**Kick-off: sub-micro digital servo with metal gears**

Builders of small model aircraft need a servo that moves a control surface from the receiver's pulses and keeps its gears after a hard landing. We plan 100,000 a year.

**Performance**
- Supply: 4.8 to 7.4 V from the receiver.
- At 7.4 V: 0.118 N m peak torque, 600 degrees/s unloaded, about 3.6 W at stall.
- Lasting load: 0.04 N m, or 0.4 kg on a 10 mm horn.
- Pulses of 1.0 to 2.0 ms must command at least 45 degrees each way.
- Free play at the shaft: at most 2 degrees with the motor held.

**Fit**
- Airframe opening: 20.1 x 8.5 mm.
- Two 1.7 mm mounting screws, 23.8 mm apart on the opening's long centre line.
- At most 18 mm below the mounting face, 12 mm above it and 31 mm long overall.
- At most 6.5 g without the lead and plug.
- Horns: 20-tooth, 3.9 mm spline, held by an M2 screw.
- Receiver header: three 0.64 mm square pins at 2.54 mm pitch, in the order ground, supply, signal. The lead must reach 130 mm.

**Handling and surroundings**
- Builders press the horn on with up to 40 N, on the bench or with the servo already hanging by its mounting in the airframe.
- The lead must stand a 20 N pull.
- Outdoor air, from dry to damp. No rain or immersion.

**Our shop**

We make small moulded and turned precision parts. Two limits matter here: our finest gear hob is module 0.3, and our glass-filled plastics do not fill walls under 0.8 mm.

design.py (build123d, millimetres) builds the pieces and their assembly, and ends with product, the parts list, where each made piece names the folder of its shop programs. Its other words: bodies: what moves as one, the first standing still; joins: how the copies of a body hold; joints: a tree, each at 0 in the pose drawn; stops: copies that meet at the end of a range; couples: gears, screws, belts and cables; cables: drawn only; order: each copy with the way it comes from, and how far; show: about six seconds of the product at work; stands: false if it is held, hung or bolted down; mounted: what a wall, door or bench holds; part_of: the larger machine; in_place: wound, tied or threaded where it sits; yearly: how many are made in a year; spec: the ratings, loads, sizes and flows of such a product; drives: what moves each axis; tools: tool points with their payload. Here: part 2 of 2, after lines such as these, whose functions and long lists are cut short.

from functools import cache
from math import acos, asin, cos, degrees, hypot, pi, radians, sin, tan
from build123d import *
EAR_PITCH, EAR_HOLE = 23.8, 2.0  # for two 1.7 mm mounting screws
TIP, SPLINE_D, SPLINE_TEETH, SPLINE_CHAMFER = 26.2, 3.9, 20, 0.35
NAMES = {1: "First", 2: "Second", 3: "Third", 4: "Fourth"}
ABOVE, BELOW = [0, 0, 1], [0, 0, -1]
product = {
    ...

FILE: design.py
    "order": [
        {"put": ["Middle case-1"]},
        {"put": ["Gear pin A-1", "Gear pin B-1"], "from": ABOVE, "travel": 8},
        {"put": ["Motor can-1", "Motor rotor-1", "Motor pinion-1"], "from": BELOW, "travel": 14},
        *[{"put": [f"{name} gear-1"], "from": ABOVE, "travel": 10} for name in NAMES.values()],
        {"put": ["Thrust washer-1"], "from": ABOVE, "travel": 6},
        {"put": ["Output gear-1"], "from": ABOVE, "travel": 12},
        {"group": "top", "steps": [{"put": ["Top cover-1"]}, {"put": ["Output bush-1", "Pin bush-1"], "from": BELOW, "travel": 10}]},
        {"put": ["@top"], "from": ABOVE, "travel": 14},
        # The case is turned over, with the spline backed up and held at neutral. The potentiometer, set to its middle, is pressed by its rotor
        # onto the stem, which is in plain view and centres it, until it meets the deck; only then does its glue set.
        {"put": ["Potentiometer body-1", "Potentiometer rotor-1"], "from": BELOW, "travel": 12},
        # All eight wires are soldered to the board first. It is seated in the open bottom cover, with the lead in its notch, and both are bonded there.
        {"put": ["Plug housing-1", "Socket contact-1", "Socket contact-2", "Socket contact-3"], "from": ABOVE, "travel": 10},
        {"group": "bottom", "steps": [{"put": ["Bottom cover-1"]}, {"put": ["Control board-1"], "from": ABOVE, "travel": 5},
                                      {"put": ["Lead adhesive-1"], "in_place": "poured"}]},
        {"put": ["@bottom"], "from": BELOW, "travel": 10},
        {"put": ["Case screw-1", "Long case screw-1"], "from": BELOW, "travel": 20},
        {"put": ["Label-1"], "from": [0, -1, 0], "travel": 5},
        {"put": ["Label-2"], "from": [0, 1, 0], "travel": 5},
    ],
    "show": [
        {"move": {"output": 60}, "seconds": 1.2},
        {"move": {"output": -60}, "seconds": 1.8},
        {"move": {"output": 30}, "seconds": 1.2},
        {"move": {"output": -30}, "seconds": 1.0},
        {"move": {"output": 0}, "seconds": 0.8},
    ],
    "spec": {"grams": 5.4, "volts": 7.4, "watts": 3.6,
             "mates": [["Output gear-1", "M2"], ["Top cover-1", f"holes {EAR_PITCH}"]],
             "loads": [{"joint": "output", "newton_metres": 0.14}, {"on": "Output gear-1", "newtons": 14, "way": [1, 0, 0], "at": [0, 0, TIP - 1]}]},
}
